We sell machines from a catalogue to small fabrication shops, and many of them now ask for help with short welding runs that they can't staff.
We need a floor-mounted six-axis robot arm for arc welding and light handling. The control cabinet exists already.

1. Volume: 400 arms a year.
2. Reach: 1,800 mm nominal, from the first axis to the wrist centre.
3. Payload: 8 kg, centred up to 100 mm in front of the tool face and 50 mm beside its axis, with up to 3 g at the tool.
4. Speed: at least 140 deg/s on the first three axes, 250 on the next two and 350 on the last.
5. Range: at least 150 degrees to each side at the waist, and 115 to each side at the wrist's bend.
6. It returns to a taught point within 0.1 mm.
7. Mass: at most 180 kg, so that a light workshop crane can place it.
8. Tool face: ISO 9409-1-40-4-M6. Floor: four M16 anchors on a 310 mm square.
9. A wire feeder of up to 5 kg bolts on above the elbow with four M8 screws, 60 mm apart along the forearm and 40 across.
10. The cabinet drives 230 V servo motors. Its two cables end in rectangular hoods, size 16B for power and 10B for signals, each 58 mm wide over the levers.
11. Sealing: IP54, among welding dust and spatter.
12. Safety to ISO 10218-1. The arm holds its pose when power fails. If control fails at full speed, the arm itself stops its first three axes.
13. It still knows its position after a weekend switched off.
14. Customers have no robot fitter. Cables and motors are changed with hand tools, and the zero positions are restored without a measuring machine.
15. Works cost: aim for €14,000 without the cabinet, and €70,000 for all tooling.
16. We are machine builders with three fitters, who assemble one arm at a time.

# The design

**What the loads ask of each axis**

1. **Work from the stretched arm.** The payload's centre lies 92 + 100 = 192 mm from the bend axis, or 198 mm with the 50 mm offset. At rest that is 8 × 9.81 × 0.198 = 15.5 N m. At 3 g, 240 N gives 48 N m. At the shoulder the lever is 1.80 m, so the payload alone takes 141 N m. Links, drives and feeder bring this to an estimated 530 N m.

2. **Divide the reach.** The shoulder stands 190 mm ahead of the waist axis, the lower arm is 695 mm long, and the forearm runs 900 mm at an offset of 160. Stretched, 190 + 695 + √(900² + 160²) = 1,799 mm.

**Where the motors go**

3. **A plain serial arm.** A parallel link could keep the elbow drive down on the turret. That drive weighs about 7.6 kg and costs the shoulder 7.6 × 9.81 × 0.695 = 52 N m of its 760. This is cheaper than a link with its own bearings and a narrower range. The shoulder needs no balancer either.

4. **Wrist motors in the fork.** Motors behind the elbow would need two long concentric shafts. Two 0.64 kg motors near the wrist load the elbow by only 1.28 × 9.81 × 0.78 = 10 N m. The forearm stays free for cables.

5. **Size the drives.** Each rating is the lesser of the reducer's and motor × ratio × efficiency. Needs for waist, shoulder and elbow are estimates. Those for roll and bend include about 1 N m at rest for the hand's own 2 kg.

| Axis | Needed, rest / peak, N m | Given, rated / peak | What limits the rated torque |
|---|---|---|---|
| Waist | 0 / 900 | 760 / 1,960 | 9.5 × 101 × 0.8 |
| Shoulder | 530 / 1,400 | 760 / 1,960 | same unit |
| Elbow | 205 / 540 | 240 / 610 | 2.4 × 126 × 0.8 |
| Roll | 17 / 51 | 39 / 98 | reducer |
| Bend | 17 / 51 | 19 / 57 | 0.32 × 100 × 0.6 |
| Twist | 4 / 12 | 15 / 29 | 0.32 × 80 × 0.6 |

The first three axes have cycloidal reducers, which take shock and whose own bearings carry the joint. The wrist has strain wave units, for low backlash in little room. Waist and shoulder have the same type of motor and reducer, and both wrist motors are alike, which serves the cost.

**Getting cables past four turning joints, and drive past the fifth**

6. **Roll the harness round the waist.** A hollow waist reducer would let cables through the middle, but its motor would need an extra stage beside it. We put the motor on the axis and save that. The harness rolls in a 720 mm U between a cast pedestal and a drum. Two sheet covers close the drum, and seven screws open it. Plastic liners carry the sliding loop.

7. **Keep the roll axis hollow.** The roll motor lies beside the axis and drives through a 20:32 belt. The wrist's cables run on the axis and twist over about 620 mm between two grommets, by 160 degrees each way, or 162.5 at the roll's stop. An acetal tube keeps them off the fast hollow shaft.

8. **Reach the twist axis through the bend axis.** A belt in one fork cheek drives the bend reducer. A belt in the other drives a pair of mitre gears on the crossing axes. Bending therefore also turns the twist input, and the controller must compensate.

**Stiff links that stay light**

9. **Iron below, aluminium above.** The base is grey iron, since its weight moves nothing. The turret is ductile iron, because it takes the waist stop's blow. Every cast link beyond it is A356.

10. **Closed sections.** The lower arm is about 110 mm deep and 81 thick at its waist, with 10 mm walls. The shoulder's full 1,960 N m over about 95,000 mm³ gives 21 MPa, so stiffness governs. The forearm tube is 78 mm outside and 64 inside. At its rear, 240 N × 788 mm over 25,500 mm³ is 7 MPa from the payload.

11. **Spread the hub screws' load.** Eighteen M8 hold the shoulder hub by friction: 18 × 30 kN × 0.15 × 0.056 m = 4,500 N m. Each head would press on the aluminium with 30 kN over 69 mm², or 430 MPa, so a 3 mm C45 plate lies under them. The elbow hub has its own plate.

**Stopping a runaway arm**

12. **Steel at the waist.** The stretched arm brings an estimated 307 J. A buffer that gives 9 mm under an evenly rising force sees about 70 kN. The 36 × 20 mm post then bends with 70,000 × 17 / 2,400 = 496 MPa, so it is heat-treated 42CrMo4, sunk 8 mm into the base.

13. **Cast lugs at shoulder and elbow.** The casting takes the blow, and the screw only keeps the buffer in place. At the shoulder an estimated 226 J squeezes it by 15 mm at 30 kN. At the elbow, the forearm with load and wire feeder has an estimated 18 kg m² and brings ½ × 18 × 2.79² = 70 J at full speed; the motor's rotor adds 10 J. These 80 J squeeze the buffer by 8 of its 20 mm at 20 kN, 4 mm short of its screw. The housing's sector then bends with 20,000 × 28 / 21,500 = 26 MPa. The sums for these three stops count only the moving energy. If control fails, a motor may still push: the shoulder's 1,960 N m is 17.7 kN at 111 mm, or 265 J more over 15 mm, and gravity adds to it. All three must be recalculated with this push, and shoulder and elbow also with gravity, before release, and buffers, lugs or post enlarged where they fall short.

14. **A steel stop for the roll.** A milled C45 block, sunk 6 mm into the forearm root, meets a tab of the elbow housing 2.5 degrees outside the range. It costs 20 of 180 degrees each way; buffers would cost more. At full speed an estimated 17 J winds up forearm and reducer, at about 30,000 N m/rad, to √(2 × 17 × 30,000) = 1,010 N m, or 12.5 kN at 81 mm. The tab bends with 12,500 × 9 / 1,632 = 69 MPa. The blow is far above the reducer's peak of 98 N m. The root's eight M5 may slip too, as they hold 8 × 12 kN × 0.15 × 0.033 m = 475 N m by friction. So the reducer and the roll's zero must be checked after it.

**Making 400 a year**

- *Eight castings* are poured in sand. Dies for pieces of this size would break the €70,000 limit. The shapes have 1 to 1.5 degrees of draft on most walls, 2 to 3 mm of stock on most machined faces, and cores that reach the outside.
- *Round pieces* are turned: forearm root and sleeve from 6061, roll shaft and tool flange from C45, the small wrist shafts from 42CrMo4.
- *Covers, brackets and plates* are laser cut, and bent where needed, so they need no dies.
- *Bought:* motors with brakes and absolute encoders, reducers, mitre gears, belts, bearings, seals, buffers and connectors.

**Assembly**

1. Bond the liners into the base; fit the loop clamp and stop block.
2. Bolt two reducers into the turret, set it on the pedestal and bolt it from below.
3. Add the two large motors, then the lower arm.
4. Build the elbow with its two drives and the roll stop, and bolt it to the arm. Add the forearm tube and its duct.
5. Build the wrist on a bench and join it with eight M5.
6. Fit the connection box, lay the harness upward, grease, close the covers, anchor and set the zeros.

**Service**

- Each axis has a slot or hole in both of its links. A plain gauge in the pair restores the zero.
- A lithium cell keeps the encoders' turn counts. The lid's leads lie in loops, so it comes out with the cell. Change the cell with the encoders' 5 V on and drive power off.
- The waist reducer is bolted from below, so changing it means lifting the arm off the floor.
- The brakes sit in the motors, so the arm would drop with the shoulder or elbow motor out. A bolt-on lock must hold each of these joints first, and is to be sized for at least 530 and 205 N m. A dead motor can leave the arm in any pose, so how the locks grip both links over the whole range has still to be worked out.

**Check against the brief**

- Volume: the processes suit 400 a year; that the fitters' time does isn't shown yet.
- Reach: 1,799 mm, which meets the nominal 1,800.
- Payload: the wrist's drive torques suffice by calculation, with the bend axis at 17 of 19 N m at rest and 51 of 57 at 3 g. Shoulder and elbow rest on estimated masses. The elbow has the least reserve there, about 540 of 610 N m. To be tested.
- Speed: met, 160, 300 and 440 deg/s against 140, 250 and 350. The twist motor then turns at 5,867 of its 6,000 rpm, or 5,917 while the wrist also bends.
- Range: met, 165 degrees at the waist and 130 at the bend, for 150 and 115 asked.
- Return to a point: to be tested.
- Mass: met on the estimate of 160 kg, of 180 allowed; to be weighed.
- Tool face, anchors and feeder seat: met, with four M6 on a 40 mm circle, M16 on a 310 mm square and M8 at 60 × 40 mm.
- Cabinet cables: met. The sockets stand 68 mm apart for 58 mm hoods.
- IP54: to be tested. The conduits only guard; the cable jackets and glands seal. How conduits and buffers bear spatter is to be tried too.
- Safety: every motor has a brake, whose holding torque is to be tested. ISO 10218-1 is to be assessed together with the cabinet. The waist, shoulder and elbow stops are sized on estimates, still without the motors' push and gravity. All three are to be tested, and buffers are renewed after a full blow. With only the controller to limit the roll, its harness could be overtwisted. A torn harness could put 230 V on a wrist that has lost its earth, so a steel stop between elbow housing and forearm root limits the roll to 162.5 degrees each way; it too is sized on estimates and to be tested.
- Position kept when off: provided by the cell; to be tested. Six encoders at 20 µA use 9 mAh in three days, and an AA lithium cell holds about 2,000.
- Hand-tool service and zero setting: missed for the shoulder and elbow motors until their two joint locks are designed; otherwise provided for, and to be tried by a fitter. A new main harness is the hard job, as it is threaded through the turret and the conduits before the plugs of the first four motors are fitted. Soldered plugs would have to be wired on at the arm. These take crimped contacts that snap in by hand, so a spare harness comes with its contacts on; such plugs may cost more.
- Cost: not costed, neither the arm nor the tooling; both need quotes before release. Sand castings, repeated drive types, the waist motor on its axis and sheet parts without dies serve it.
- Three fitters: the wrist, elbow and turret are separate bench jobs. Assembly time is to be tested against 3 × 1,600 / 400 = 12 hours per arm, at about 1,600 working hours a year each.

The model that follows doesn't yet have the two joint locks. No arm should go to a customer before both are settled.

design.py (build123d, millimetres) builds the pieces and their assembly, and ends with product, the parts list, where each made piece names the folder of its shop programs. Its other words: bodies: what moves as one, the first standing still; joins: how the copies of a body hold; joints: a tree, each at 0 in the pose drawn; couples: gears, screws, belts and cables; order: each copy with the way it comes from, and how far; show: about six seconds of the product at work; stands: false if it is held, hung or bolted down; mounted: what a wall, door or bench holds; yearly: how many are made in a year; spec: the ratings, loads, sizes and flows of such a product; drives: what moves each axis; tools: tool points with their payload; unit: two parts of one bought reducer or screw; harnesses: wires and cables with their ends, holds and runs, cut to length. Part 1 of 5:

FILE: design.py
"""Six-axis arc-welding robot: 1,800 mm reach, 8 kg payload."""
import functools
import math
from bisect import bisect
from collections import namedtuple
from itertools import accumulate

from build123d import *


# ---------------------------------------------------------------- axes and pose
SHOULDER_X, SHOULDER_Z = 190, 440
ARM_LENGTH, ELBOW_OFFSET, FOREARM_LENGTH, FLANGE_REACH = 695, 160, 900, 92
LEAN, RISE, ROLL, BEND = 33.5, 16.3, 9, 42

# Frames of the links: X along the link, Z along its pivot, toward the side of the lower arm.
WORLD = Location()
SHOULDER = Pos(SHOULDER_X, 0, SHOULDER_Z) * Rot(90, 0, 0)
ARM = SHOULDER * Rot(0, 0, 90 + LEAN)
ELBOW = ARM * Pos(ARM_LENGTH, 0, 0) * Rot(0, 0, RISE - 90 - LEAN)
FOREARM = ELBOW * Pos(0, ELBOW_OFFSET, 0) * Rot(ROLL, 0, 0)
WRIST = FOREARM * Pos(FOREARM_LENGTH, 0, 0)
SWING = WRIST * Rot(0, 0, -BEND)
FLIP = Rot(180, 0, 0)

# ---------------------------------------------------------------- standards and kinds of feature
PITCH = {3: 0.5, 4: 0.7, 5: 0.8, 6: 1, 8: 1.25, 10: 1.5, 12: 1.75}
CLEAR = {3: 3.4, 4: 4.5, 5: 5.5, 6: 6.6, 8: 9, 12: 13, 16: 18}
CAP_HEAD = {3: (5.5, 2.5), 4: (7, 3), 5: (8.5, 4), 6: (10, 5), 8: (13, 6), 10: (16, 8), 12: (18, 10), 16: (24, 14)}  # ISO 4762: across, key
BUTTON_HEAD = {3: (5.7, 1.65, 2), 4: (7.6, 2.2, 2.5), 5: (9.5, 2.75, 3)}  # ISO 7380: across, high, key
SUNK_HEAD = 2.24  # ISO 10642: head across, in diameters
STOCK, SPOT, DRAFT, LEAD_IN, DRILL_POINT = 3, 2, 1.5, 0.5, 140
EDGE_BREAK = 0.4  # cut edges that a hand meets are drawn square, and are chamfered so far or tumbled
PLAY, PRESS, LIGHT_PRESS = 0.04, 0.018, 0.01  # on the diameter: pilots, the swing bearing in aluminium (N7, tight until 43 K warmer), other bearings; only one ring of a bearing is pressed
FOAM_T, GASKET_GAP, GASKET_WIDE, GASKET_SPACER = 1.5, 1, 4.5, (3.1, 6, 1)  # closed-cell foam, squeezed by a third when its cover bears on metal
CLINCH_HOLE, PLAIN_WASHER = 5.4, (4.3, 9, 0.8)  # self-clinching nut and ISO 7089 washer, both M4
ZERO_SLOT, ZERO_PIN = 5, 8  # at an axis's zero, a gauge of this size enters a slot or hole in each of its two links
DOWEL = (4, 10)  # ISO 2338

# A machined feature lies on a face: a plane whose Z points out of the metal.
Holes = namedtuple("Holes", "face points d depth kind fine", defaults=["through", None])  # through, sunk, blind, ream, tap, tap through, spot; a fine thread's pitch
Bore = namedtuple("Bore", "face steps")  # steps: (diameter, depth), the widest first
Groove = namedtuple("Groove", "face inner outer width")  # a ring that is cleared from the face up to width
Flat = namedtuple("Flat", "face centre size radius height", defaults=[10, 2 * STOCK])  # cleared from the face up to height


def facing(way, x=0, y=0, z=0):
    """The plane through (x, y, z) that looks along "+X", "-Y" and so on."""
    normal = [0, 0, 0]
    normal["XYZ".index(way[1])] = int(way[0] + "1")
    return Plane((x, y, z), x_dir=(0, 1, 0) if way[1] == "X" else (1, 0, 0), z_dir=normal)


def polar(radius, angle, x=0, y=0):
    return (x + radius * math.cos(math.radians(angle)), y + radius * math.sin(math.radians(angle)))


def circle_of(count, across, start=0):
    return [polar(across / 2, start + 360 * k / count) for k in range(count)]


def corners(long, wide, x=0, y=0):
    return [(x + i * long / 2, y + j * wide / 2) for i, j in ((1, 1), (-1, 1), (-1, -1), (1, -1))]


def round_flat(face, d, height=2 * STOCK):
    return Flat(face, (0, 0), (d, d), d / 2, height)


def zero_slot(face, long, height):
    """A slot for the zero gauge, along the face's X."""
    return Flat(face, (0, 0), (long, ZERO_SLOT), ZERO_SLOT / 2, height)


def dowel_hole(face, circle):
    return Holes(face, [(circle / 2, 0)], DOWEL[0], DOWEL[1] / 2 + 0.5, "ream")


def hatch(face, size, depth):
    """A window under a cover, and the rebate of its gasket."""
    return [Flat(face.offset(-depth), (0, 0), size, 8, depth), Flat(face.offset(-GASKET_GAP), (0, 0), [s + 2 * GASKET_WIDE for s in size], 8 + GASKET_WIDE, GASKET_GAP)]


def moved_points(place, points):
    return [tuple((place * Pos(*p)).position)[:2] for p in points]


CENTRE = [(0, 0)]

# ---------------------------------------------------------------- bought drives
Servo = namedtuple("Servo", "frame corner flange stator brake encoder pilot pilot_h circle screw shaft shoulder reach key end_screw")
SERVO_130 = Servo(130, 165, 12, 120, 50, 45, 110, 5, 145, 8, 22, 8, 55, 6, 6)
SERVO_80 = Servo(80, 104, 8, 85, 35, 25, 70, 3, 90, 6, 19, 5, 35, 6, 5)
SERVO_60 = Servo(60, 80, 7, 78, 34, 64, 50, 3, 70, 5, 14, 11, 23, 5, 3)  # this and the next are ordered with short shafts
SERVO_40 = Servo(40, 53, 5, 48, 26, 17, 30, 2.5, 46, 3, 8, 4, 16, 2, 3)
KEY_PROUD = {2: 0.8, 5: 2, 6: 2.5}  # DIN 6885: how far a key stands over its shaft
ENCODER_END = 15  # the round end of the roll motor's cap
# Power and encoder socket of each motor: the mouth, and the housing's width, height and depth.
SOCKETS = {SERVO_130: [(facing("+X", 91, 22, -95), (38, 38, 32)), (facing("+X", 66, 0, -195), (40, 40, 24))],
           SERVO_80: [(facing("-Y", 48, -12, -72), (20, 20, 24)), (facing("-Y", 40, -12, -133), (22, 20, 24))],
           SERVO_60: [(facing("+X", 36, 6, -62), (18, 18, 10)), (facing("+X", 36, -5, -126), (16, 16, 10))],
           SERVO_40: [(facing("-Z", 23, 0, -24), (6.5, 12, 12)), (facing("+Z", 22.5, 0, -82), (7, 16, 9))]}
POWER_PLUG_REACH, ENCODER_PLUG_REACH, PLUG_DROP, PLUG_THREAD = 68, 65, 48, (31.75, 1.41, 10)  # MIL-DTL-5015 shell 20, 1 1/4-18 UNEF
PLUG_TURNS = [Rot(0, 0, 0), Rot(0, 0, -90)]  # both motors' plugs point down
PLUG_BOOT = (17, 12, 22)  # MS3420 bushing, squeezed on the jacket by the plug's clamp: across, length inside and outside
POWER_CABLE_D, SMALL_CABLE_D, ENCODER_CABLE_D = 8.5, 5.7, 4.5  # robot cables with thin ETFE cores: for a large motor, a small one and an encoder

# Cycloidal reducers: z = 0 is the flange's face toward the motor, the output face lies at "out".
Cycloid = namedtuple("Cycloid", "rim flange pilot back carrier out case_holes motor_gap sleeve gear seal")
RV_80 = Cycloid(196, 22, 160, 18, 132, 50, circle_of(32, 178, 5.625), 62, 40, 24, (40, 55, 8))
RV_25 = Cycloid(146, 18, 118, 14, 100, 44, circle_of(16, 132, 11.25), 63, 30, 18, (30, 42, 7))
HUB_80 = circle_of(18, 112)
HUB_25_TURN = 70
HUB_25_SMALL = [polar(43, side + 20 * k) for side in (0, 180) for k in range(-2, 3)]
HUB_25_LARGE = [polar(28, side + k) for side in (0, 180) for k in (-19, 19)]
SEAL_DEPTH, SEAL_WALL, HUB_PILOT, ORING, ORING_AT, GEAR_SCREW_SEAT = 18, 26, 5, 2, 7, 14
HUB_RING_80, HUB_RING_25, RING_GROOVE = 95, 36, (2.8, 1.5)  # bores of the O-rings under the output faces; their groove's width and depth
GREASE_PLUG, GREASE_WAY = 8, 5

# Strain wave units: z = 0 is the case's face toward the input.
Wave = namedtuple("Wave", "rim case output out recess case_holes case_screw out_holes out_screw")
WAVE_25 = Wave(110, 30, 88, 44, 48, circle_of(12, 100, 15), 4, circle_of(8, 66, 22.5), 5)
WAVE_17 = Wave(62, 23, 48, 26.5, 22, circle_of(8, 56, 22.5), 3, circle_of(8, 34, 22.5), 3)
WAVE_17_CAM, WAVE_17_CAM_D = (3, 12.5), 42  # the wave generator: from and to, and across its flexible bearing
# The bend axis has the hat type of size 17: its circular spline stands still, and the outer ring of its sealed bearing turns.
HAT_SPLINE, HAT_RING, HAT_STEP, HAT_LONG, HAT_BRIM = 60, 80, 6.5, 26.5, 3
HAT_TAPS = Holes(facing("-Z"), circle_of(8, 54), 3, 8, "tap")
HAT_HOLES = Holes(facing("+Z", z=HAT_LONG), circle_of(12, 74, 15), CLEAR[3], HAT_LONG - HAT_STEP)
HOLLOW_SHAFT, HOLLOW_BORE, HOLLOW_REACH = 38, 29, 33

# Belts and pulleys, HTD 5M
BELT_PITCH, BELT_WIDE, BELT_BACK, PITCH_LINE, GROOVE_R, GROOVE_DEEP, TOOTH_TIP_R = 5, 9, 1.5, 0.57, 1.6, 2.16, 0.45
SMALL_TEETH, LARGE_TEETH = 20, 32
PULLEY_NOSE, PULLEY_FLANGE, PULLEY_LONG, PULLEY_RIM, WASHER_T = 1, 2.5, 12.5, 35, 1
ROLL_PULLEY_HUB, ROLL_PULLEY_RIM, ROLL_PULLEY_LONG = 10, 54, 20
B_688, B_686, B_6806, B_6818 = (8, 16, 5), (6, 13, 5), (30, 42, 7), (90, 115, 13)  # bore, outside, wide
ROLL_SEAL, TRUNNION_SEAL, FLANGE_SEAL, SEAL_LEAD = (95, 115, 12), (30, 45, 7), (50, 65, 5), (0.7, 1.2)  # the last is the cone that opens a lip: deep, long
FLOAT = 1  # a reducer or one bearing locates each shaft; one ring of its other bearing slides, with this much room


def pulley_radius(teeth):
    return teeth * BELT_PITCH / (2 * math.pi) - PITCH_LINE


def motor_holes(servo):
    return circle_of(4, servo.circle, 45)


def motor_seat(face, servo, gear):
    """Pilot, seal seat and screws on the motor's side of a cycloidal joint."""
    return [Bore(face, [(servo.pilot, servo.pilot_h + 1), (gear.seal[1], SEAL_DEPTH), (gear.sleeve + 6, SEAL_WALL + 2)]),
            Holes(face, motor_holes(servo), servo.screw, 2 * servo.screw, "tap")]


def grease_port(face, long):
    """The thread of a plug or nipple, and the way behind it. Grease enters on the motor's side of the gears and leaves through the carrier."""
    return [Holes(face, CENTRE, GREASE_PLUG, 11, "tap"), Holes(face, CENTRE, GREASE_WAY, long)]


def ring_groove(face, bore):
    return Groove(face.offset(-RING_GROOVE[1]), bore + ORING - RING_GROOVE[0], bore + ORING + RING_GROOVE[0], RING_GROOVE[1])


def case_seat(face, gear):
    """Pilot and screws on the reducer's side of a cycloidal joint."""
    return [Bore(face, [(gear.pilot, gear.back + 2)]), Holes(face, gear.case_holes, 6, 15, "tap")]


# ---------------------------------------------------------------- cable brackets and holders
CONDUIT, HOLDER_RIM, HOLDER_WIDE, HOLDER_HIGH, HOLDER_FLOOR = 27, 36, 18, 20, 3.5
BRACKET_T, CLIP_BAND, CLIP_TAB = 2, 1.25, 6.5
TRUNK_D, ARM_BUNDLE_D, BRANCH_D, SADDLE_HIGH = 25, 18, 13, 23  # the sleeved harness in the base, in the lower arm, and to a large motor
LOOP_T, LOOP_WIDE, LOOP_FOOT, LOOP_HIGH, LOOP_RADIUS, LOOP_ANGLE = 3, 26, 20, 50, 125, 116
LOOP_SCREWS = [(-13, -7), (-13, 7)]
LOOP_CLAMP, LOOP_GRIP, LOOP_FLARE = (36, 50, 42), 16, 65  # deep, long, high; beyond its grip each mouth opens on the least radius of the moving cables
LOOP_CABLE = (-LOOP_T - LOOP_CLAMP[0] / 2, 0, 28)
LOOP_CLAMP_TAPS = Holes(facing("+X", -LOOP_T, 0, LOOP_CABLE[2]), [(0, -16.5), (0, 16.5)], 4, 12, "tap")
LOOP_HOLES = [Holes(facing("-Z"), LOOP_SCREWS, CLEAR[5], LOOP_T), Holes(LOOP_CLAMP_TAPS.face.offset(LOOP_T), LOOP_CLAMP_TAPS.points, CLEAR[4], LOOP_T)]
HUB_BAR, HUB_FOOT, HUB_TONGUE, HUB_RISER, HUB_TILT, HUB_HOLDER_AT = (64, 14), 20, (26, 28), 21, 24, 16
HUB_BRACKET_SCREWS = [(HUB_BAR[1] / 2 - HUB_FOOT, y) for y in (-25, 25)]

# ---------------------------------------------------------------- base
FOOT, FOOT_WAIST, FOOT_LOBE, FOOT_BAY, FOOT_T, ANCHORS = 368, 296, 118, 72, 26, 310
PEDESTAL_R, PEDESTAL_BORE, PEDESTAL_TOP, PEDESTAL_DECK, PEDESTAL_EYE = 77, 132, 245, 217, 82
END_CAP, END_CAP_SEAT = (90, 8), 220  # shuts the waist's grease room
DRUM_R, DRUM_T, DRUM_LOW, DRUM_TOP, DRUM_SEAM, DRUM_TAB, DRUM_TAB_TOP, DRUM_NOTCH = 136, 1.5, 32, 246, 149, -126, 182, 21
TRUNK_BACK, TRUNK_FRAME, TRUNK_HALF, TRUNK_TOP, FRAME_HALF, SIDE_HIGH = -178, -130, 96, 190, 110, 232
TRUNK_ROOM, TRUNK_ROOM_AT, TRUNK_MID = (160, 86), (0, -7), 112
GLAND_AT, GLAND_HOLE = (-138, 38, 104), 68  # the harness turns into the drum within this hole
BOX_WIDE, BOX_HIGH, BOX_DEEP = 194, 150, 87
LID_SIZE, LID_T, LID_SEAT = (184, 140), 2, 72  # the lid lies sunk in a collar, which shields the sockets
BOX_ROOM, BOX_HOLLOW, BOX_RIM, BOX_REBATE = (160, 128), 180, 15, (168, 136)
EARTH_SCREW, LOCK_WASHER = (20, -57.5), (5.3, 10, 0.6)
BOX_SCREWS, LID_SCREWS = corners(130, 114), corners(174, 120) + [(87, 0), (-87, 0)]
# The cable loop slides on plastic all round: a liner in each cover, and thin sheets on the floor, the pedestal and the top of the rear wall
LINER_T, LINER_SWEEP, LINER_GAP, SHEET_T = 5, 132, 0.1, 1  # sweep and gap in degrees
LINER_R = DRUM_R - DRUM_T - LINER_T
Liner = namedtuple("Liner", "radius thickness low high sweep")
DRUM_LINER, REAR_LINER, PEDESTAL_LINER = Liner(LINER_R, LINER_T, FOOT_T + 4.5, DRUM_TOP, LINER_SWEEP), Liner(LINER_R, SHEET_T, 140, DRUM_TOP, 95), Liner(80.9, SHEET_T, 37, 243, 359)
FLOOR_LINER = (91, 124, 12, 348)  # radii, and angles from the loop's bracket
DRUM_SCREW_X, DRUM_SCREW_Z, SEAM_SCREW_X, SEAM_SCREW_Z = -117, (66, 168), 143.5, (50, 139, 228)
# The waist's stop lies sunk in the trunk, which takes the shear. The stretched arm brings 307 J at full speed, and stops with about 70 kN:
# 500 MPa in the post, 36 kN on a screw, 290 MPa in the turret's lug. The buffer is renewed after such a blow
STOP_AT, STOP_SUNK, STOP_FOOT, STOP_POST, STOP_CORNER, STOP_GRIP = -157, 8, (36, 84, 22), (20, 54), 8, 9  # the post: thick, and its top over the seat
STOP_SCREWS, WAIST_BUFFER, WAIST_BUFFER_SCREW = [(0, -27), (0, 27)], (36, 32, 15), 12  # the buffer's screw lies inside the lug's path
STOP = Pos(STOP_AT, 0, TRUNK_TOP - STOP_SUNK)
WAIST_ZERO_AT, BOND_AT, BOND_WASHER = polar(151, 200), (134, 80), (8.4, 16, 1.6)  # the cell's bonding strap goes under an M8 screw on the foot
BASE_LOOP = Rot(0, 0, LOOP_ANGLE) * Pos(LOOP_RADIUS, 0, FOOT_T - SPOT)
BOX = Plane((TRUNK_BACK, 0, TRUNK_MID), x_dir=(0, -1, 0), z_dir=(-1, 0, 0))
LID = BOX.offset(LID_SEAT)
# Heavy-duty housings for power (size 16B) and signals (10B); their pitch leaves room for hoods 58 wide over the levers
Socket = namedtuple("Socket", "at cut screws flange hood insert ears contacts")
POWER_SOCKET = Socket((-57, 0), (35, 86), corners(32, 103), (43, 113), (43, 93), (34, 77), (28, 89), (4, 7))
SIGNAL_SOCKET = Socket((11, 0), (35, 66), corners(32, 83), (43, 93), (43, 73), (34, 57), (28, 69), (6, 7))
SOCKET_FLANGE, SOCKET_GASKET, SOCKET_SEAT = 4, 1, 0.8  # the gasket as sold, and squeezed
LID_EARTH, EARTH_POST = (-23, -56), (5, 7.1, 12)
SOCKET_HIGH, INSERT_BACK, INSERT_EARS = 28, 12, 3
BOARD_AT, BOARD, BOARD_SCREWS, STANDOFF = (55, 0), (48, 92, 1.6), corners(39, 83), 8
CELL_PEGS = [(18, 23.25), (6, -23.25)]  # of the AA cell's holder

BASE_SOLE = Flat(facing("-Z"), (0, 0), (FOOT + 10, FOOT + 10))
BASE_DECK = Groove(facing("-Z", z=PEDESTAL_DECK), 0, 128, 6)
BASE_ANCHORS = Holes(facing("-Z"), corners(ANCHORS, ANCHORS), CLEAR[16], FOOT_T)
BASE_DOWELS = Holes(facing("-Z"), [(158, -118), (158, 118)], 12, 14, "ream")
BASE_LIFTING = Holes(facing("-Z"), corners(244, 300), 10, FOOT_T, "tap through")
BASE_TOP = round_flat(facing("+Z", z=PEDESTAL_TOP), 170)
BASE_PILOT = Bore(BASE_TOP.face, [(RV_80.carrier, HUB_PILOT), (END_CAP[0], PEDESTAL_TOP - END_CAP_SEAT), (END_CAP[0] - 4, PEDESTAL_TOP - PEDESTAL_DECK + STOCK)])
BASE_HUB = Holes(BASE_TOP.face.offset(-HUB_PILOT), HUB_80, CLEAR[8], PEDESTAL_TOP - HUB_PILOT - PEDESTAL_DECK)
BASE_RING_GROOVE = ring_groove(BASE_HUB.face, HUB_RING_80)
BASE_GREASE_OUT = grease_port(facing("-Y", 0, -PEDESTAL_R - 0.5, END_CAP_SEAT + END_CAP[1] + 4), 34)  # behind the right drum cover
PEDESTAL_SEAM = Rot(0, 0, LOOP_ANGLE + 45)
PEDESTAL_LINER_PORT = Holes(Plane(PEDESTAL_SEAM.inverse() * BASE_GREASE_OUT[0].face.offset(4.4).location), CENTRE, 10, 2)
BASE_ANCHOR_SPOTS = Holes(facing("+Z", z=FOOT_T - SPOT), BASE_ANCHORS.points, 32, 10, "spot")
BASE_LOOP_PAD = Holes(Plane(BASE_LOOP), [(-16, 0)], 40, 6, "spot")
BASE_LOOP_TAPS = Holes(Plane(BASE_LOOP), LOOP_SCREWS, 5, 10, "tap")
BASE_STOP_SEAT = Flat(Plane(STOP), (0, 0), [s + 0.1 for s in STOP_FOOT[:2]], STOP_CORNER, STOP_SUNK)
BASE_STOP_TAPS = Holes(Plane(STOP), STOP_SCREWS, 12, 24, "tap")
BASE_WALL_TOP = Groove(facing("+Z", z=DRUM_TOP), 2 * DRUM_R - 20, 2 * DRUM_R + 20, 2 * STOCK)
BASE_LINER_SEAT = Groove(facing("+Z", z=REAR_LINER.low), 2 * (LINER_R + SHEET_T) - 40, 2 * (LINER_R + SHEET_T), DRUM_TOP - REAR_LINER.low)
BASE_ZERO_HOLE = Holes(facing("+Z", z=TRUNK_TOP), [WAIST_ZERO_AT], ZERO_PIN, 14, "ream")
BASE_BOND_PAD = Holes(BASE_ANCHOR_SPOTS.face, [BOND_AT], 20, 6, "spot")
BASE_BOND_TAP = Holes(BASE_BOND_PAD.face, [BOND_AT], 8, 14, "tap")
BASE_BACK = Flat(BOX, (0, 2), (260, 158))
BASE_BOX_TAPS, BASE_EARTH_TAP = (Holes(BOX, points, 5, 12, "tap") for points in (BOX_SCREWS, [EARTH_SCREW]))
BASE_GLAND_PAD = round_flat(facing("-X", *GLAND_AT), GLAND_HOLE + 8, STOCK + 1)
BASE_GLAND = Bore(BASE_GLAND_PAD.face, [(GLAND_HOLE, 36)])
BASE_SIDES = [Flat(facing(way, -100, s * TRUNK_HALF, FOOT_T + 0.2 + SIDE_HIGH / 2), (0, 0), (56, SIDE_HIGH), 10, 10) for way, s in (("-Y", -1), ("+Y", 1))]
BASE_SIDE_TAPS = [Holes(facing(way, DRUM_SCREW_X, s * TRUNK_HALF), [(0, -s * z) for z in DRUM_SCREW_Z], 4, 10, "tap") for way, s in (("-Y", -1), ("+Y", 1))]

STOP_HOLES = [Holes(facing("+Z", z=STOP_GRIP), STOP_SCREWS, 20, STOP_FOOT[2] - STOP_GRIP, "spot"), Holes(facing("-Z"), STOP_SCREWS, CLEAR[12], STOP_FOOT[2])]
STOP_BUFFER_TAP = Holes(facing("-Y", 0, -STOP_POST[0] / 2, STOP_FOOT[2] + WAIST_BUFFER[1] / 2), [(WAIST_BUFFER_SCREW, 0)], 4, STOP_POST[0], "tap through")

BOX_FACES = [Flat(face, (0, 0), (BOX_WIDE + 10, BOX_HIGH + 10)) for face in (facing("-Z"), facing("+Z", z=BOX_DEEP))]
BOX_HOLES = Holes(facing("-Z"), BOX_SCREWS, CLEAR[5], BOX_RIM + SPOT)
BOX_SPOTS = Holes(facing("+Z", z=BOX_RIM), BOX_SCREWS, 11, SPOT + 1, "spot")
BOX_LID_SEAT = Flat(facing("+Z", z=LID_SEAT), (0, 0), (LID_SIZE[0] + 1, LID_SIZE[1] + 1), 10, BOX_DEEP - LID_SEAT)
BOX_GASKET_SEAT = Flat(BOX_LID_SEAT.face.offset(-GASKET_GAP), (0, 0), BOX_REBATE, 12, GASKET_GAP)
BOX_TAPS = Holes(BOX_LID_SEAT.face, LID_SCREWS, 4, 8, "tap")

# ---------------------------------------------------------------- turret (heights from the floor)
DISC_R, DISC_LOW, DISC_TOP, WAIST_SEAT = 162, 250, 263, 290
BOWL_BACK, BOWL_FRONT, BOWL_HALF, BOWL_WALL = -104, 83, 84, 10
BOWL_PAD_AT, BOWL_PAD = (50, 412), (26, 58)
# The bell and the bowl are one body: height, rear, front, half width, fullness.
BELL = [(258, -138, 149, 138, 2), (272, -119, 148, 123, 2), (292, -111, 144, 116, 2), (322, -108, 134, 111, 2.1), (339, -107, 116, 103, 2.3),
        (350, -106, 97, 91, 2.8), (368, -105, 85, 85, 3.4), (410, BOWL_BACK, BOWL_FRONT, BOWL_HALF, 3.8), (492, BOWL_BACK, BOWL_FRONT, BOWL_HALF, 3.8)]
BOWL_EDGE = [(-130, 362), (-35, 372, 170), (65, 464, 20), (110, 464)]  # the bowl's rim, rising to the shoulder
BELL_LEDGE = (8, 115, 320)  # the seat of the waist reducer shows through each side of the bell: x, radius, height
RING_R, RING_FACE, ZERO_LUG_TOP, ZERO_LUG_BACK = 98, 47, 562, 10
SECTOR_R, SECTOR_FROM, SECTOR_TO, SECTOR_FACE = 134, 216, 287, 92
WAIST_LUG, WAIST_LUG_TOP, WAIST_LUG_ROOT = (152, 177), 282, (26, 238)  # from x, to x; the root's half width and lowest z
WAIST_LUG_TIP = (13, 18, 206)  # a wedge, which lies flat on the buffer: half widths inside and outside, lowest z
CABLE_SLOT_AT, CABLE_SLOT, SLOT_GROMMET_T = -114.5, (24, 68), 12  # inside the felt's track; the harness is led up through it before the motors' plugs go on
SLOT_HOLES = {"arm": (-21, ARM_BUNDLE_D), "waist": (1.5, BRANCH_D), "shoulder": (22, BRANCH_D)}
FELT_T, FOOT_SEAL_T = 5, 6  # felt on the drum, under the turret, and foam under its liners, before they are squeezed
WAIST_MOTOR_SEAT = WAIST_SEAT + RV_80.motor_gap
WAIST_GEAR = facing("-Z", z=WAIST_SEAT)
SHOULDER_GEAR = Plane(SHOULDER).offset(RING_FACE)
TURRET_LOOP = Rot(0, 0, LOOP_ANGLE) * Pos(LOOP_RADIUS, 0, DISC_LOW) * FLIP
TURRET_HOLDER = Pos(-124, -72, 272) * Rot(0, 0, -80)
TURRET_CLIP = Pos(-50, 126, 281) * Rot(0, 0, 20)

TURRET_SOLE = round_flat(facing("-Z", z=DISC_LOW), 284)
TURRET_ROOM = round_flat(WAIST_GEAR, RV_80.rim + 4, WAIST_SEAT - DISC_LOW)
TURRET_WAIST_CASE = case_seat(WAIST_GEAR, RV_80)
TURRET_SLOT = Flat(facing("-Z", CABLE_SLOT_AT, 0, 312), (0, 0), CABLE_SLOT, CABLE_SLOT[0] / 2, 312 - DISC_LOW)
TURRET_LOOP_TAPS = Holes(Plane(TURRET_LOOP), LOOP_SCREWS, 5, 10, "tap")
TURRET_RIM_HOLES = Holes(facing("-Z", z=DISC_LOW), [polar(151, a) for a in (85, -85, -160)], CLEAR[8], 18)
TURRET_ZERO_HOLE = Holes(facing("-Z", *WAIST_ZERO_AT, DISC_LOW), CENTRE, ZERO_PIN, 18, "ream")
TURRET_ZERO_FLAT = Flat(facing("-Y", SHOULDER_X - ZERO_LUG_BACK, 16, ZERO_LUG_TOP), (0, 10), (60, 20), 10, 42)
TURRET_ZERO_SLOT = zero_slot(Plane(Pos(SHOULDER_X - ZERO_LUG_BACK, -5, ZERO_LUG_TOP - 4) * Rot(0, 0, 90)), 48, 4 + STOCK)
TURRET_BOWL_FLOOR = Flat(facing("+Z", z=WAIST_MOTOR_SEAT), (-6, 0), (146, 134), 25)
TURRET_WAIST_MOTOR = motor_seat(TURRET_BOWL_FLOOR.face, SERVO_130, RV_80)
TURRET_GREASE_IN = [grease_port(Plane(Rot(0, 0, 110) * facing("+X", 112, 0, 318).location), 38), grease_port(facing("+X", SHOULDER_X + RING_R + 1, -19, SHOULDER_Z), 24)]
TURRET_HOLDER_PAD = Holes(Plane(TURRET_HOLDER), CENTRE, 36, 20, "spot")
TURRET_HOLDER_TAP = Holes(Plane(TURRET_HOLDER), CENTRE, 4, 9, "tap")
TURRET_CLIP_PAD, TURRET_CLIP_TAP = Holes(Plane(TURRET_CLIP), [(0, 5)], 26, 12, "spot"), Holes(Plane(TURRET_CLIP), CENTRE, 4, 9, "tap")
TURRET_RING_FACE = round_flat(SHOULDER_GEAR, 2 * RING_R + 6, SECTOR_FACE - RING_FACE + 1)
TURRET_SHOULDER_CASE = case_seat(SHOULDER_GEAR, RV_80)
TURRET_SECTOR_TAPS = Holes(Plane(SHOULDER).offset(SECTOR_FACE), [polar(118, 248), polar(118, 280)], 10, 16, "tap")  # for stops that narrow the range
TURRET_RING_BACK = round_flat(facing("+Y", SHOULDER_X, RV_80.motor_gap - RING_FACE, SHOULDER_Z), 172, 8)
TURRET_SHOULDER_MOTOR = motor_seat(TURRET_RING_BACK.face, SERVO_130, RV_80)

# ---------------------------------------------------------------- lower arm
HUB_R, TIP_R, BACK_R, BELLY_R = 88, 73, 3100, 815
ARM_SEAT, ARM_IN, ARM_PARTING, ARM_OUT, ARM_WALL, ARM_EDGE, POCKET_FLOOR = 92, 94, 130, 175, 10, 10, 115
SHOULDER_WINDOW, ELBOW_WINDOW = (71, 38, 87, 16.5), (60, 33, 90, 165)  # radius at the hub, at the tail; the tail's distance and angle
PLATE_AT, PLATE, PLATE_SCREWS, PLATE_SEAT = [(242, 43), (479, 43)], (56, 33, 4), [(0, -12), (0, 12)], 177
SHOULDER_BRACKET = Pos(0, 0, POCKET_FLOOR) * Rot(0, 0, SHOULDER_WINDOW[3]) * Pos(86, 0, 0)
ELBOW_BRACKET = Pos(ARM_LENGTH, 0, POCKET_FLOOR) * Rot(0, 0, ELBOW_WINDOW[3]) * Pos(64, 0, 0)
HUB_PLATE_T, SHOULDER_PLATE, ELBOW_PLATE = 3, (127, 94), (104, 18, 80)  # steel under the hub screws' heads: outside, bore, across the flats
# A lug is cast beside each hub, with a buffer on each end that meets the next link's sector 1 to 3 degrees outside the range.
# The stretched arm brings 226 J to the shoulder's at full speed: about 30 kN squeeze it by 15 mm, half way to its screw, with 30 MPa of bending in the lug.
# The loaded forearm and its rotor bring 80 J to the elbow's: about 20 kN squeeze it by 8 mm, 4 mm short of its screw, with 26 MPa of bending in the sector
Lug = namedtuple("Lug", "x radius wide high long ends back")  # a seat lies so far back from the radius of its end
SHOULDER_BUFFER, BUFFER, BUFFER_GRIP, BUFFER_FLOOR = (28, 22, 40), (26, 22, 20), 6, ARM_IN + SPOT
STOP_LUGS = [Lug(0, 111, *SHOULDER_BUFFER, (-18, 36.5), 24), Lug(ARM_LENGTH, 90, *BUFFER[1::-1], BUFFER[2], (118, 192), BUFFER[2])]
# Each end of a lug: X along the radius, Y away from the lug (side 1) or into it (side -1).
LUG_ENDS = [(lug, side, Pos(lug.x, 0, BUFFER_FLOOR) * Rot(0, 0, angle) * Pos(lug.radius, -side * lug.back)) for lug in STOP_LUGS for side, angle in zip((-1, 1), lug.ends)]
ELBOW_ZERO_ANGLE = 31.5

ARM_HUB_FACES = [round_flat(facing("-Z", x, 0, ARM_SEAT), 2 * r) for x, r in ((0, HUB_R), (ARM_LENGTH, TIP_R))]
ARM_PILOTS = [Bore(flat.face, [(gear.carrier, HUB_PILOT)]) for flat, gear in zip(ARM_HUB_FACES, (RV_80, RV_25))]
ARM_RING_GROOVES = [ring_groove(flat.face.offset(-HUB_PILOT), bore) for flat, bore in zip(ARM_HUB_FACES, (HUB_RING_80, HUB_RING_25))]
ARM_BUFFER_SEATS = [Flat(Plane(end * FLIP), (0, -side * (lug.long / 2 + 1)), (lug.wide + 16, lug.long + 2), 8, lug.high) for lug, side, end in LUG_ENDS]
ARM_BUFFER_TAPS = [Holes(Plane(end * Pos(0, 0, -lug.high / 2) * Rot(-90 * side, 0, 90 * (lug.high > lug.wide))), CENTRE, 4, 12, "tap") for lug, side, end in LUG_ENDS]
ARM_ZERO_SLOTS = [zero_slot(facing("-Z", ZERO_LUG_TOP - SHOULDER_Z + 1, ZERO_LUG_BACK, BUFFER_FLOOR - STOP_LUGS[0].high + 5), 16, 5),
                  zero_slot(Plane(Pos(ARM_LENGTH, 0, ARM_IN + 12) * Rot(0, 0, ELBOW_ZERO_ANGLE - 90) * Pos(TIP_R + 1, 0) * FLIP), 12, 12)]
ARM_HANDHOLES = [round_flat(facing("-Z", x, y, ARM_IN + ARM_WALL + 8), 40, ARM_WALL + 8) for x, y in PLATE_AT]  # the arm clamps go in here
ARM_GATE_FLAT = Flat(facing("-Z", 0.7 - HUB_R, 0, ARM_PARTING + 30), (-12, 0), (24, 44), 8, 60)  # where the gate is milled off
ARM_DRAINS = Holes(facing("+Z", z=ARM_IN + ARM_WALL), [p for s in (-1, 1) for p in (polar(STOP_LUGS[0].radius + 6 * s, 10), polar(106, ELBOW_WINDOW[3] + 8 * s, ARM_LENGTH))], CLEAR[6], ARM_WALL + 20)
ARM_EARTH_TAP = Holes(Plane(Rot(0, 0, SHOULDER_WINDOW[3]) * Pos(103, -24, ARM_IN + ARM_WALL)), CENTRE, 5, 11, "tap")
ARM_FLOORS = [round_flat(facing("+Z", z=POCKET_FLOOR), 132, 3), round_flat(Plane(Pos(ARM_LENGTH, 0, POCKET_FLOOR) * Rot(0, 0, HUB_25_TURN)), 108, 3)]
ARM_HUB_HOLES = [Holes(ARM_FLOORS[k].face, points, CLEAR[m], 18) for k, points, m in ((0, HUB_80, 8), (1, HUB_25_SMALL, 6), (1, HUB_25_LARGE, 8))]
ARM_GREASE_OUT = Holes(facing("+Z", z=POCKET_FLOOR), [(0, 0), (ARM_LENGTH, 0)], GREASE_PLUG, 18, "tap through")
ARM_BRACKET_SEATS = [Flat(Plane(place), (-10, 0), (28, 72), 8, 3) for place in (SHOULDER_BRACKET, ELBOW_BRACKET)]
ARM_BRACKET_TAPS = [Holes(seat.face, HUB_BRACKET_SCREWS, 5, 10, "tap") for seat in ARM_BRACKET_SEATS]
ARM_PADS = [Flat(facing("+Z", x, y, PLATE_SEAT), (0, 0), (50, 74)) for x, y in PLATE_AT]
ARM_PAD_HOLES = [Holes(seat.face, PLATE_SCREWS, CLEAR[4], ARM_WALL + STOCK) for seat in ARM_PADS]
ARM_CLAMP_TAPS = Holes(facing("-Z"), PLATE_SCREWS, 4, 10.5, "blind")

# ---------------------------------------------------------------- elbow housing
BOSS_R, NECK_NEAR, NECK_FAR = 78, 50, 8
NECK_WEB = [(14, 104, 5), (64, 140), (64, 180), (48, 180, 5)]  # runs from the back of the neck up to the pad of the entry bracket
NECK_HAUNCH_AT, NECK_HAUNCH = (66, 134), [(0, 4), (34, 4), (10, 23, 6), (0, 23)]  # a cone that blends the neck's far side into the cable chamber
BARREL_R, BARREL_BACK, COLLAR_R, COLLAR_FROM, BARREL_FRONT, COLLAR_TAB, BARREL_STEP = 69, 96, 72, 197, 216, 89, 160
CHAMBER_R, CHAMBER_Y, CHAMBER_BACK, CHAMBER_FRONT, CHAMBER_BORE = 66, 194, 50, 101, 104
BELT_CASE_R, BELT_CASE_FRONT, ROLL_MOTOR_SEAT, ROLL_GEAR_SEAT, ROLL_BEARING_SEAT = 42, 143, 92, 138, 187
ROLL_CENTRES, ROLL_MOTOR_ANGLE = 82, 226
ROLL_MOTOR_Y, ROLL_MOTOR_Z = polar(ROLL_CENTRES, ROLL_MOTOR_ANGLE, ELBOW_OFFSET)
FEEDER_RIBS, FEEDER_RIB, FEEDER_TOP, FEEDER_PITCH = (76, 136), (22, 14, 52), 262, 40  # seat of the wire feeder: each rib's x; its width, and reach to either side
ELBOW_SECTOR = (104, 6, 50, 92)  # radius, from and to angle, face
ENTRY_SEAT, ENTRY_T, ENTRY_FROM, ENTRY_TO, ENTRY_LOW, ENTRY_TOP = 76, 3, 53, 197, 139, 183
ENTRY_KNEE, ENTRY_TAB, ENTRY_ANGLE, ENTRY_HOLDER_AT, ENTRY_SCREWS = 188, (54, 38), 40, (163, 24), [(62, 174), (87, 174)]
COVER_T, GROMMET_HOLE, GROMMET_BORE, ROLL_TENSION, ROLL_SLACK = 3, 25, 10, 1.5, 4.5
BELT_COVER, BELT_WINDOW, BELT_COVER_SCREWS = (44, 104), (25, 70), corners(28, 91)  # on the far side of the belt case
BRIDGE_SEAT, BRIDGE_WIDE, BRIDGE_LONG, BRIDGE_SCREWS = 91, 34, 72, [(47, -9), (47, 9)]  # holds the wrist's harness on the roll axis
ELBOW_GEAR = facing("+Z", z=ARM_SEAT + HUB_PILOT - RV_25.out)

ELBOW_FACE = round_flat(ELBOW_GEAR, 2 * BOSS_R + 2, 40)
ELBOW_CASE = case_seat(ELBOW_GEAR, RV_25)
ELBOW_SECTOR_TAPS = Holes(facing("+Z", z=ELBOW_SECTOR[3]), [polar(91, 22), polar(91, 41)], 8, 14, "tap")
ELBOW_SECTOR_PIN = Holes(ELBOW_SECTOR_TAPS.face, [polar(86, 11)], 6, 10, "ream")
ELBOW_ZERO_SLOTS = [zero_slot(Plane(Rot(0, 0, ELBOW_ZERO_ANGLE) * Pos(92, 0, ELBOW_SECTOR[3] - 4)), 36, 4), zero_slot(facing("+X", BARREL_FRONT - 4, ELBOW_OFFSET - 78), 32, 4)]
ELBOW_FEEDER_SEAT = Flat(facing("+Y", sum(FEEDER_RIBS) / 2, FEEDER_TOP, -FEEDER_PITCH / 2), (0, 0), (90, 72))
ELBOW_FEEDER_TAPS = Holes(ELBOW_FEEDER_SEAT.face, corners(FEEDER_RIBS[1] - FEEDER_RIBS[0], FEEDER_PITCH), 8, 12, "tap")
ELBOW_ENTRY_PAD = Flat(facing("+Z", z=ENTRY_SEAT), (76, 161), (70, 66))
ELBOW_ENTRY_TAPS = Holes(ELBOW_ENTRY_PAD.face, ENTRY_SCREWS, 5, 11, "tap")
ELBOW_BACK = round_flat(facing("-Z", z=ELBOW_GEAR.origin.Z - RV_25.motor_gap), 122)
ELBOW_MOTOR = motor_seat(ELBOW_BACK.face, SERVO_80, RV_25)
ELBOW_GREASE_IN = grease_port(facing("-Y", 0, -BOSS_R, 25), 24)
ELBOW_HOLDER_PAD = Holes(facing("-Z", 172, 172, -72), CENTRE, 40, 6, "spot")
ELBOW_HOLDER_TAP = Holes(ELBOW_HOLDER_PAD.face, CENTRE, 4, 9, "tap")
ELBOW_GLAND_PAD = Flat(facing("-Z", 75, CHAMBER_Y + 10, -58), (0, -6), (44, 56), 8, 12)  # each of the wrist's four cables has its own gland
ELBOW_GLAND_TAPS = Holes(ELBOW_GLAND_PAD.face, corners(20, 20), 12, 15, "tap through", 1.5)
ELBOW_FRONT = Flat(facing("+X", BARREL_FRONT, ELBOW_OFFSET), (-8, 0), (180, 160))
# One H7 bore takes the lip seal, and the roll bearing's outer ring, which slides in it
ELBOW_ROLL_BORE = Bore(ELBOW_FRONT.face, [(B_6818[1], BARREL_FRONT - ROLL_BEARING_SEAT + FLOAT), (WAVE_25.rim, BARREL_FRONT - ROLL_GEAR_SEAT)])
ELBOW_ROLL_TAPS = Holes(facing("+X", ROLL_GEAR_SEAT, ELBOW_OFFSET), WAVE_25.case_holes, 4, 12, "tap")
ELBOW_REAR = round_flat(facing("-X", CHAMBER_BACK, CHAMBER_Y), 2 * CHAMBER_R + 4, 36)
ELBOW_REAR_TAPS = Holes(ELBOW_REAR.face, circle_of(6, 120), 4, 11, "tap")
ELBOW_GASKET_SEAT = round_flat(ELBOW_REAR.face.offset(-GASKET_GAP), CHAMBER_BORE + 2 * GASKET_WIDE, GASKET_GAP)
ELBOW_BRIDGE_SEAT = Flat(facing("-X", BRIDGE_SEAT, ELBOW_OFFSET), (BRIDGE_SCREWS[0][0], 0), (30, 48), 8, SPOT)
ELBOW_BRIDGE_TAPS = Holes(ELBOW_BRIDGE_SEAT.face, BRIDGE_SCREWS, 4, 12, "tap through")
ELBOW_ROLL_PAD = Flat(facing("-X", ROLL_MOTOR_SEAT, ROLL_MOTOR_Y, ROLL_MOTOR_Z), (1.5, -1.5), (67, 67), 10, ROLL_MOTOR_SEAT - CHAMBER_BACK)
# The roll motor's pilot slides in a slot: far enough in for its pulley to enter the belt, and by its 5.5 holes on M4 screws to tension it
ELBOW_ROLL_MOTOR = [Flat(Plane(ELBOW_ROLL_PAD.face.offset(-11).location * Rot(0, 0, -ROLL_MOTOR_ANGLE)), (-ROLL_SLACK / 2, 0),
                         (SERVO_60.pilot + 0.2 + ROLL_TENSION + ROLL_SLACK, SERVO_60.pilot + 0.2), SERVO_60.pilot / 2 + 0.1, 11),
                    Holes(ELBOW_ROLL_PAD.face, motor_holes(SERVO_60), 4, 12, "tap")]
ELBOW_BELT_PAD = Flat(facing("-Z", 114.5, 114, -101), (0, 0), (62, 112), 10, STOCK)
ELBOW_BELT_WINDOW = hatch(ELBOW_BELT_PAD.face, BELT_WINDOW, 44)
ELBOW_BELT_TAPS = Holes(ELBOW_BELT_PAD.face, BELT_COVER_SCREWS, 4, 11, "tap")

# ---------------------------------------------------------------- forearm (stations along the roll axis)
SHAFT_FROM, ROOT_FROM, TUBE_FROM, SLEEVE_FROM, FORK_FROM = ROLL_GEAR_SEAT + WAVE_25.out, 218, 278, 582, 717
ROOT_D, ROOT_BORE, ROOT_FLOOR, TUBE_D, TUBE_BORE, COUPLING_D, COUPLING_T, SLEEVE_D, NECK_D = 126, 88, 10, 78, 64, 102, 19, 77, 81
SPIGOT, SHAFT_PILOT, TUBE_PILOT, SLEEVE_BORE, SLEEVE_FLOOR, FORK_PILOT, WIRE_WAY = 3, 52, 72, 67, 8, 46, 40
GUARD_D, GUARD_BORE, GUARD_FROM, GUARD_RIM, GUARD_FLANGE = 26, 21, 101, 38, 4
GUARD_END = ROOT_FROM + SPIGOT + 0.2
DUCT_D, DUCT_TO, DUCT_PLAY, DUCT_DISC_T = 25, 700, 0.3, 3  # a smooth tube carries the wrist's harness on through the cored forearm
TUBE_LONG, SLEEVE_LONG, ROOT_LONG, SHAFT_LONG = SLEEVE_FROM - TUBE_FROM, FORK_FROM - SLEEVE_FROM, TUBE_FROM - ROOT_FROM, ROOT_FROM - SHAFT_FROM
ROOT_PILOT, ROOT_CIRCLE, COUPLING_CIRCLE, FORK_CIRCLE = 94, 112, 90, 57
ROOT_SCREWS, COUPLING_SCREWS, FORK_SCREWS = (circle_of(8, circle, 22.5) for circle in (ROOT_CIRCLE, COUPLING_CIRCLE, FORK_CIRCLE))

SHAFT_HOLES = Holes(facing("+Z", z=SHAFT_LONG), WAVE_25.out_holes, CLEAR[5], SHAFT_LONG)
ROOT_HOLES = Holes(facing("-Z"), WAVE_25.out_holes, CLEAR[5], ROOT_FLOOR)
ROOT_TAPS = Holes(facing("+Z", z=ROOT_LONG), ROOT_SCREWS, 6, 15, "tap")
ROOT_DOWEL = dowel_hole(ROOT_TAPS.face, ROOT_CIRCLE)  # a dowel in each joint carries the roll's zero on to the wrist
ROOT_ZERO_SLOT = zero_slot(facing("-Z", -ROOT_D / 2 - 1, 0, 8), 10, 8)
# The roll's stop lies sunk in the root, opposite the tab of the elbow's collar, and meets it 2.5 degrees outside the range: about 12.5 kN at full speed, with 69 MPa in the tab
ROLL_STOP_SEAT_R, ROLL_STOP_WIDE, ROLL_STOP_GRIP = 57, 22, 13
ROLL_STOP_SIDE = [(1, 0), (41, 0), (41, 30), (-12, 30), (-12, 18), (1, 18, 2)]  # along the roll axis from the root's back, and outward from the seat
ROOT_STOP_SEAT = Flat(facing("+X", ROLL_STOP_SEAT_R), (0, 18), (ROLL_STOP_WIDE + 0.1, 56), 4, 8)
ROOT_STOP_TAPS = Holes(ROOT_STOP_SEAT.face, [(0, 15), (0, 31)], 8, 14, "tap through")
ROLL_STOP_HOLES = [Holes(facing("+Z", z=ROLL_STOP_GRIP), ROOT_STOP_TAPS.points, 14, 18, "spot"), Holes(facing("+Z", z=ROLL_STOP_GRIP), ROOT_STOP_TAPS.points, CLEAR[8], ROLL_STOP_GRIP)]
TUBE_BACK, TUBE_FRONT = round_flat(facing("-Z"), ROOT_D + 10), round_flat(facing("+Z", z=TUBE_LONG), COUPLING_D + 10)
TUBE_PILOTS = [Bore(TUBE_BACK.face, [(ROOT_PILOT, SPIGOT + 1)]), Bore(TUBE_FRONT.face, [(TUBE_PILOT, SPIGOT + DUCT_DISC_T + DUCT_PLAY)])]
TUBE_FLANGE = 7
TUBE_SCALLOPS = Holes(facing("+Z", z=TUBE_FLANGE), circle_of(8, ROOT_D + 7, 22.5), 32, 11, "spot")  # seats of the screws, as wide as a disc cutter
TUBE_SHOULDER = Groove(facing("-Z", z=TUBE_LONG - COUPLING_T), TUBE_D + 2, COUPLING_D + 2, 6)
TUBE_HOLES = [Holes(TUBE_BACK.face, ROOT_SCREWS, CLEAR[6], TUBE_FLANGE), Holes(TUBE_FRONT.face, COUPLING_SCREWS, CLEAR[5], COUPLING_T)]
TUBE_DOWELS = [dowel_hole(TUBE_BACK.face, ROOT_CIRCLE), dowel_hole(TUBE_FRONT.face, COUPLING_CIRCLE)]
SLEEVE_TAPS = Holes(facing("-Z"), COUPLING_SCREWS, 5, 13, "tap")
SLEEVE_HOLES = Holes(facing("+Z", z=SLEEVE_LONG), FORK_SCREWS, CLEAR[5], SLEEVE_FLOOR)
SLEEVE_DOWELS = [dowel_hole(SLEEVE_TAPS.face, COUPLING_CIRCLE), dowel_hole(SLEEVE_HOLES.face, FORK_CIRCLE)]

# ---------------------------------------------------------------- wrist (from the wrist centre)
CHEEK_R, CHEEK_FACE, CHEEK_NEAR, CHEEK_FAR, CHEEK_RECESS, THROAT, FORK_WALL = 42, 70, 49, 43, 1.5, 68, 5
BEND_CENTRES, TWIST_CENTRES = 140, 95
BELT_ROOM_R, BELT_FLOOR, PLATE_FLOOR, MOTOR_ROOM = 27.5, 55, 51, 45
OVAL_R, OVAL_T, OVAL_SCREW_R = 36, 2, 31.5
OVAL_SCREWS = [(x, s * OVAL_SCREW_R) for x in (-BEND_CENTRES, -BEND_CENTRES / 2 + 12) for s in (1, -1)] + [polar(OVAL_SCREW_R, a) for a in (22.5, -22.5)]
MOTOR_PLATE_BACK, MOTOR_PLATE_LONG, MOTOR_PLATE_WIDE, TENSION = 25, 40, 54, 3
MOTOR_PLATE_SCREWS = [(31, y) for y in (-21, 0, 21)]  # beside and between the belt's spans
HATCH_AT, HATCH, HATCH_WINDOW, HATCH_SCREWS = -124, (72, 80), (58, 52), corners(54, 70)  # over the plugs of both wrist motors
CARTRIDGE_D, CARTRIDGE_RIM, CARTRIDGE_FROM, CARTRIDGE_SCREWS = 33, 50, 21.5, circle_of(4, 41, 45)
# Spiral mitre gears; a shim behind each sets its mounting distance
BEVEL_MODULE, BEVEL_TEETH, BEVEL_SPIRAL, BEVEL_TOE, BEVEL_FRONT, BEVEL_BACK, BEVEL_HUB, BACKLASH = 1.25, 20, 35, 0.7, 11, 20, 20, 0.1
ADDENDUM, DEDENDUM, BEVEL_LEAD, BEVEL_SHIM = 0.85 * BEVEL_MODULE, 1.05 * BEVEL_MODULE, 135, (8.1, 14, 0.5)

SHAFT_END, SHAFT_SEAL, BUSH_SEAL, SPACER_D, KEY, KEY_AT, BEVEL_KEY_AT = 67, (10, 18, 4), (10, 17, 3), 10.4, (8, 2), 62.5, 16
SNAP_RING, SNAP_GROOVE, SNAP_GAP = (13.6, 16.8, 1.2), 1.25, 3.5  # SB 16: bore, outside, thick; its groove's width; between its ends
BEVEL_BEARING = CARTRIDGE_FROM + SHAFT_SEAL[2] + 2 * SNAP_GROOVE
BUSH_D, BUSH_RIM, BUSH_SEAT = WAVE_17_CAM_D + 1, 54.5, BELT_FLOOR - 1  # the wave generator passes the bush's bore in the cheek
BUSH_SCREWS = [polar(24.5, s * a) for a in (22.5, 112.5) for s in (1, -1)]  # clear of the belt's spans
BUSH_FROM, E_CLIP = BELT_FLOOR - B_688[2] - BUSH_SEAL[2] - 0.3, (6, 12, 0.7)  # DIN 6799
SWING_R, SWING_BACK, SWING_NOSE, NOSE_R, TRUNNION_R, SWING_NEAR, SWING_FAR = 41, -50, 88, 35, 43.5, 46.5, 41
SWING_BEARING = SWING_FAR - TRUNNION_SEAL[2] - LEAD_IN  # its outer face, behind the seal
CAP_D, CAP_T, CAP_PILOT, CAP_SCREWS = 60, 3.5, 34, circle_of(4, 47, 45)
BEND_OUTPUT = CHEEK_NEAR - HAT_LONG
SWING_WALL = BEND_OUTPUT - B_686[2]
PILOT_LIP, BUSH_LIP, END_PLAY = 1, 0.6, 0.2  # the bend shaft lies between the two lips
FLANGE_T = FLANGE_REACH - BELT_FLOOR - WAVE_17.out
FLANGE_D, FLANGE_RECESS, FLANGE_CIRCLE = 50, 25, 40  # ISO 9409-1-40-4-M6

FORK_SIDES = [Flat(facing(way, z=s * CHEEK_FACE), (-BEND_CENTRES / 2, 0), (240, 100)) for way, s in (("+Z", 1), ("-Z", -1))]
FORK_BELT_ROOMS = [Flat(side.face.offset(BELT_FLOOR - CHEEK_FACE), side.centre, (BEND_CENTRES + 2 * BELT_ROOM_R, 2 * BELT_ROOM_R), BELT_ROOM_R, CHEEK_FACE - BELT_FLOOR) for side in FORK_SIDES]
FORK_PLATE_SEATS = [Flat(side.face.offset(PLATE_FLOOR - CHEEK_FACE), (x, 0), (long, 2 * BELT_ROOM_R), BELT_ROOM_R, BELT_FLOOR - PLATE_FLOOR) for side, x, long in zip(FORK_SIDES, (-121, -114), (93, 93))]
FORK_WINDOWS = [Flat(side.face.offset(MOTOR_ROOM - 4 - CHEEK_FACE), (-x, 0), (45, 42), 4.5, CHEEK_FACE - MOTOR_ROOM + 4) for side, x in zip(FORK_SIDES, (BEND_CENTRES, TWIST_CENTRES))]
FORK_NOTCHES = [window._replace(size=(21, 54), radius=4) for window in FORK_WINDOWS]
BEND_PLATE = Pos(-BEND_CENTRES, 0, PLATE_FLOOR)
TWIST_PLATE = Pos(-TWIST_CENTRES, 0, -PLATE_FLOOR) * Rot(0, 180, 0)
FORK_PLATE_TAPS = [Holes(Plane(place), MOTOR_PLATE_SCREWS, 4, PLATE_FLOOR - MOTOR_ROOM, "tap through") for place in (BEND_PLATE, TWIST_PLATE)]
FORK_COVER_TAPS = [Holes(side.face, OVAL_SCREWS, 3, 8, "tap") for side in FORK_SIDES]
FORK_BUSH_SEAT = round_flat(facing("+Z", z=BUSH_SEAT), BUSH_RIM + 0.4, BELT_FLOOR - BUSH_SEAT)
FORK_BORES = [Bore(FORK_BUSH_SEAT.face, [(BUSH_D, BUSH_SEAT - CHEEK_NEAR + CHEEK_RECESS + STOCK)]), Bore(facing("-Z", z=-BELT_FLOOR), [(CARTRIDGE_RIM + 1, BELT_FLOOR - PLATE_FLOOR), (CARTRIDGE_D, BELT_FLOOR - CHEEK_FAR)])]
FORK_GEAR_RECESS = Groove(facing("-Z", z=CHEEK_NEAR), 0, HAT_SPLINE, 4)  # centres the bend reducer by its rim
FORK_BUSH_TAPS = Holes(FORK_BUSH_SEAT.face, BUSH_SCREWS, 3, BUSH_SEAT - CHEEK_NEAR, "tap through")
FORK_GEAR_SPOTS = Holes(FORK_BUSH_SEAT.face, HAT_TAPS.points, 9, CHEEK_FACE - BUSH_SEAT, "spot")
FORK_GEAR_HOLES = Holes(FORK_BUSH_SEAT.face, HAT_TAPS.points, 3, BUSH_SEAT - CHEEK_NEAR, "sunk")
FORK_CARTRIDGE_TAPS = Holes(facing("-Z", z=-PLATE_FLOOR), CARTRIDGE_SCREWS, 3, PLATE_FLOOR - CHEEK_FAR, "tap through")
FORK_GAP = Flat(facing("+X", 14 - THROAT, 0, (CHEEK_NEAR - CHEEK_RECESS - CHEEK_FAR) / 2), (0, 0), (120, CHEEK_NEAR - CHEEK_RECESS + CHEEK_FAR), 10, THROAT + CHEEK_R - 12)
FORK_ZERO_SLOT = zero_slot(Plane(facing("+X", CHEEK_R - 2.5, 0, -CHEEK_FAR - 13).location * Rot(0, 0, 90)), 34, 3)
FORK_HATCH_PAD = Flat(facing("+Y", HATCH_AT, CHEEK_R), (0, 0), (HATCH[0] + 8, HATCH[1] + 2), 8, STOCK)
FORK_HATCH = hatch(FORK_HATCH_PAD.face, HATCH_WINDOW, 9)
FORK_HATCH_TAPS = Holes(FORK_HATCH_PAD.face, HATCH_SCREWS, 3, 8, "tap through")
FORK_BACK = round_flat(facing("-X", FORK_FROM - FOREARM_LENGTH), NECK_D + 10)
FORK_NECK = [Bore(FORK_BACK.face, [(FORK_PILOT, 18)]), Holes(FORK_BACK.face, FORK_SCREWS, 5, 10, "tap"), dowel_hole(FORK_BACK.face, FORK_CIRCLE)]

SWING_FRONT = round_flat(facing("+X", SWING_NOSE), 84)
SWING_FRONT_BORE = Bore(SWING_FRONT.face, [FLANGE_SEAL[1:], (WAVE_17.rim, SWING_NOSE - BELT_FLOOR), (CARTRIDGE_RIM + 0.2, SWING_NOSE - PLATE_FLOOR), (CARTRIDGE_D, SWING_NOSE - 8)])
SWING_GEAR_TAPS = Holes(facing("+X", BELT_FLOOR), WAVE_17.case_holes, 3, 8, "tap")
SWING_CARTRIDGE_TAPS = Holes(facing("+X", PLATE_FLOOR), CARTRIDGE_SCREWS, 3, 7, "tap")
SWING_REAR = round_flat(facing("-X", SWING_BACK), 84)
SWING_REAR_SEAT = [Bore(SWING_REAR.face, [(CAP_PILOT, 6)]), Holes(SWING_REAR.face, CAP_SCREWS, 3, 8, "tap")]
SWING_SIDES = [round_flat(facing("+Z", z=SWING_NEAR), 90), round_flat(facing("-Z", z=-SWING_FAR), 90)]
SWING_GEAR_ROOM = Bore(SWING_SIDES[0].face, [(HAT_RING, SWING_NEAR - BEND_OUTPUT), (B_686[1] - LIGHT_PRESS, SWING_NEAR - SWING_WALL - PILOT_LIP), (B_686[1] - 1.5, SWING_NEAR - SWING_WALL)])
SWING_CROSS_BORE = Bore(SWING_SIDES[1].face, [TRUNNION_SEAL[1:], (B_6806[1] - PRESS, SWING_FAR - SWING_BEARING + B_6806[2]), (40, SWING_FAR + SWING_WALL)])
SWING_RING_TAPS = Holes(facing("+Z", z=BEND_OUTPUT), HAT_HOLES.points, 3, 6, "tap")
SWING_ZERO_SLOTS = [zero_slot(facing("-Z", CHEEK_R + 2, 0, -36), 18, 5), zero_slot(facing("-Z", SWING_NOSE - 3, 0, 0.5 - NOSE_R), 14, 3)]
SWING_FLUTES = [round_flat(facing("+X", SWING_NOSE - 9, y, z), 6, 9) for y, z in circle_of(8, 2 * NOSE_R + 5, 22.5)]
SWING_VENT = grease_port(facing("-Y", 0, -TRUNNION_R), 26)  # opened while the gear room is filled through the cap
BUSH_HOLES = Holes(facing("+Z", z=BELT_FLOOR + BUSH_LIP), BUSH_SCREWS, CLEAR[3], BELT_FLOOR + BUSH_LIP - BUSH_SEAT)
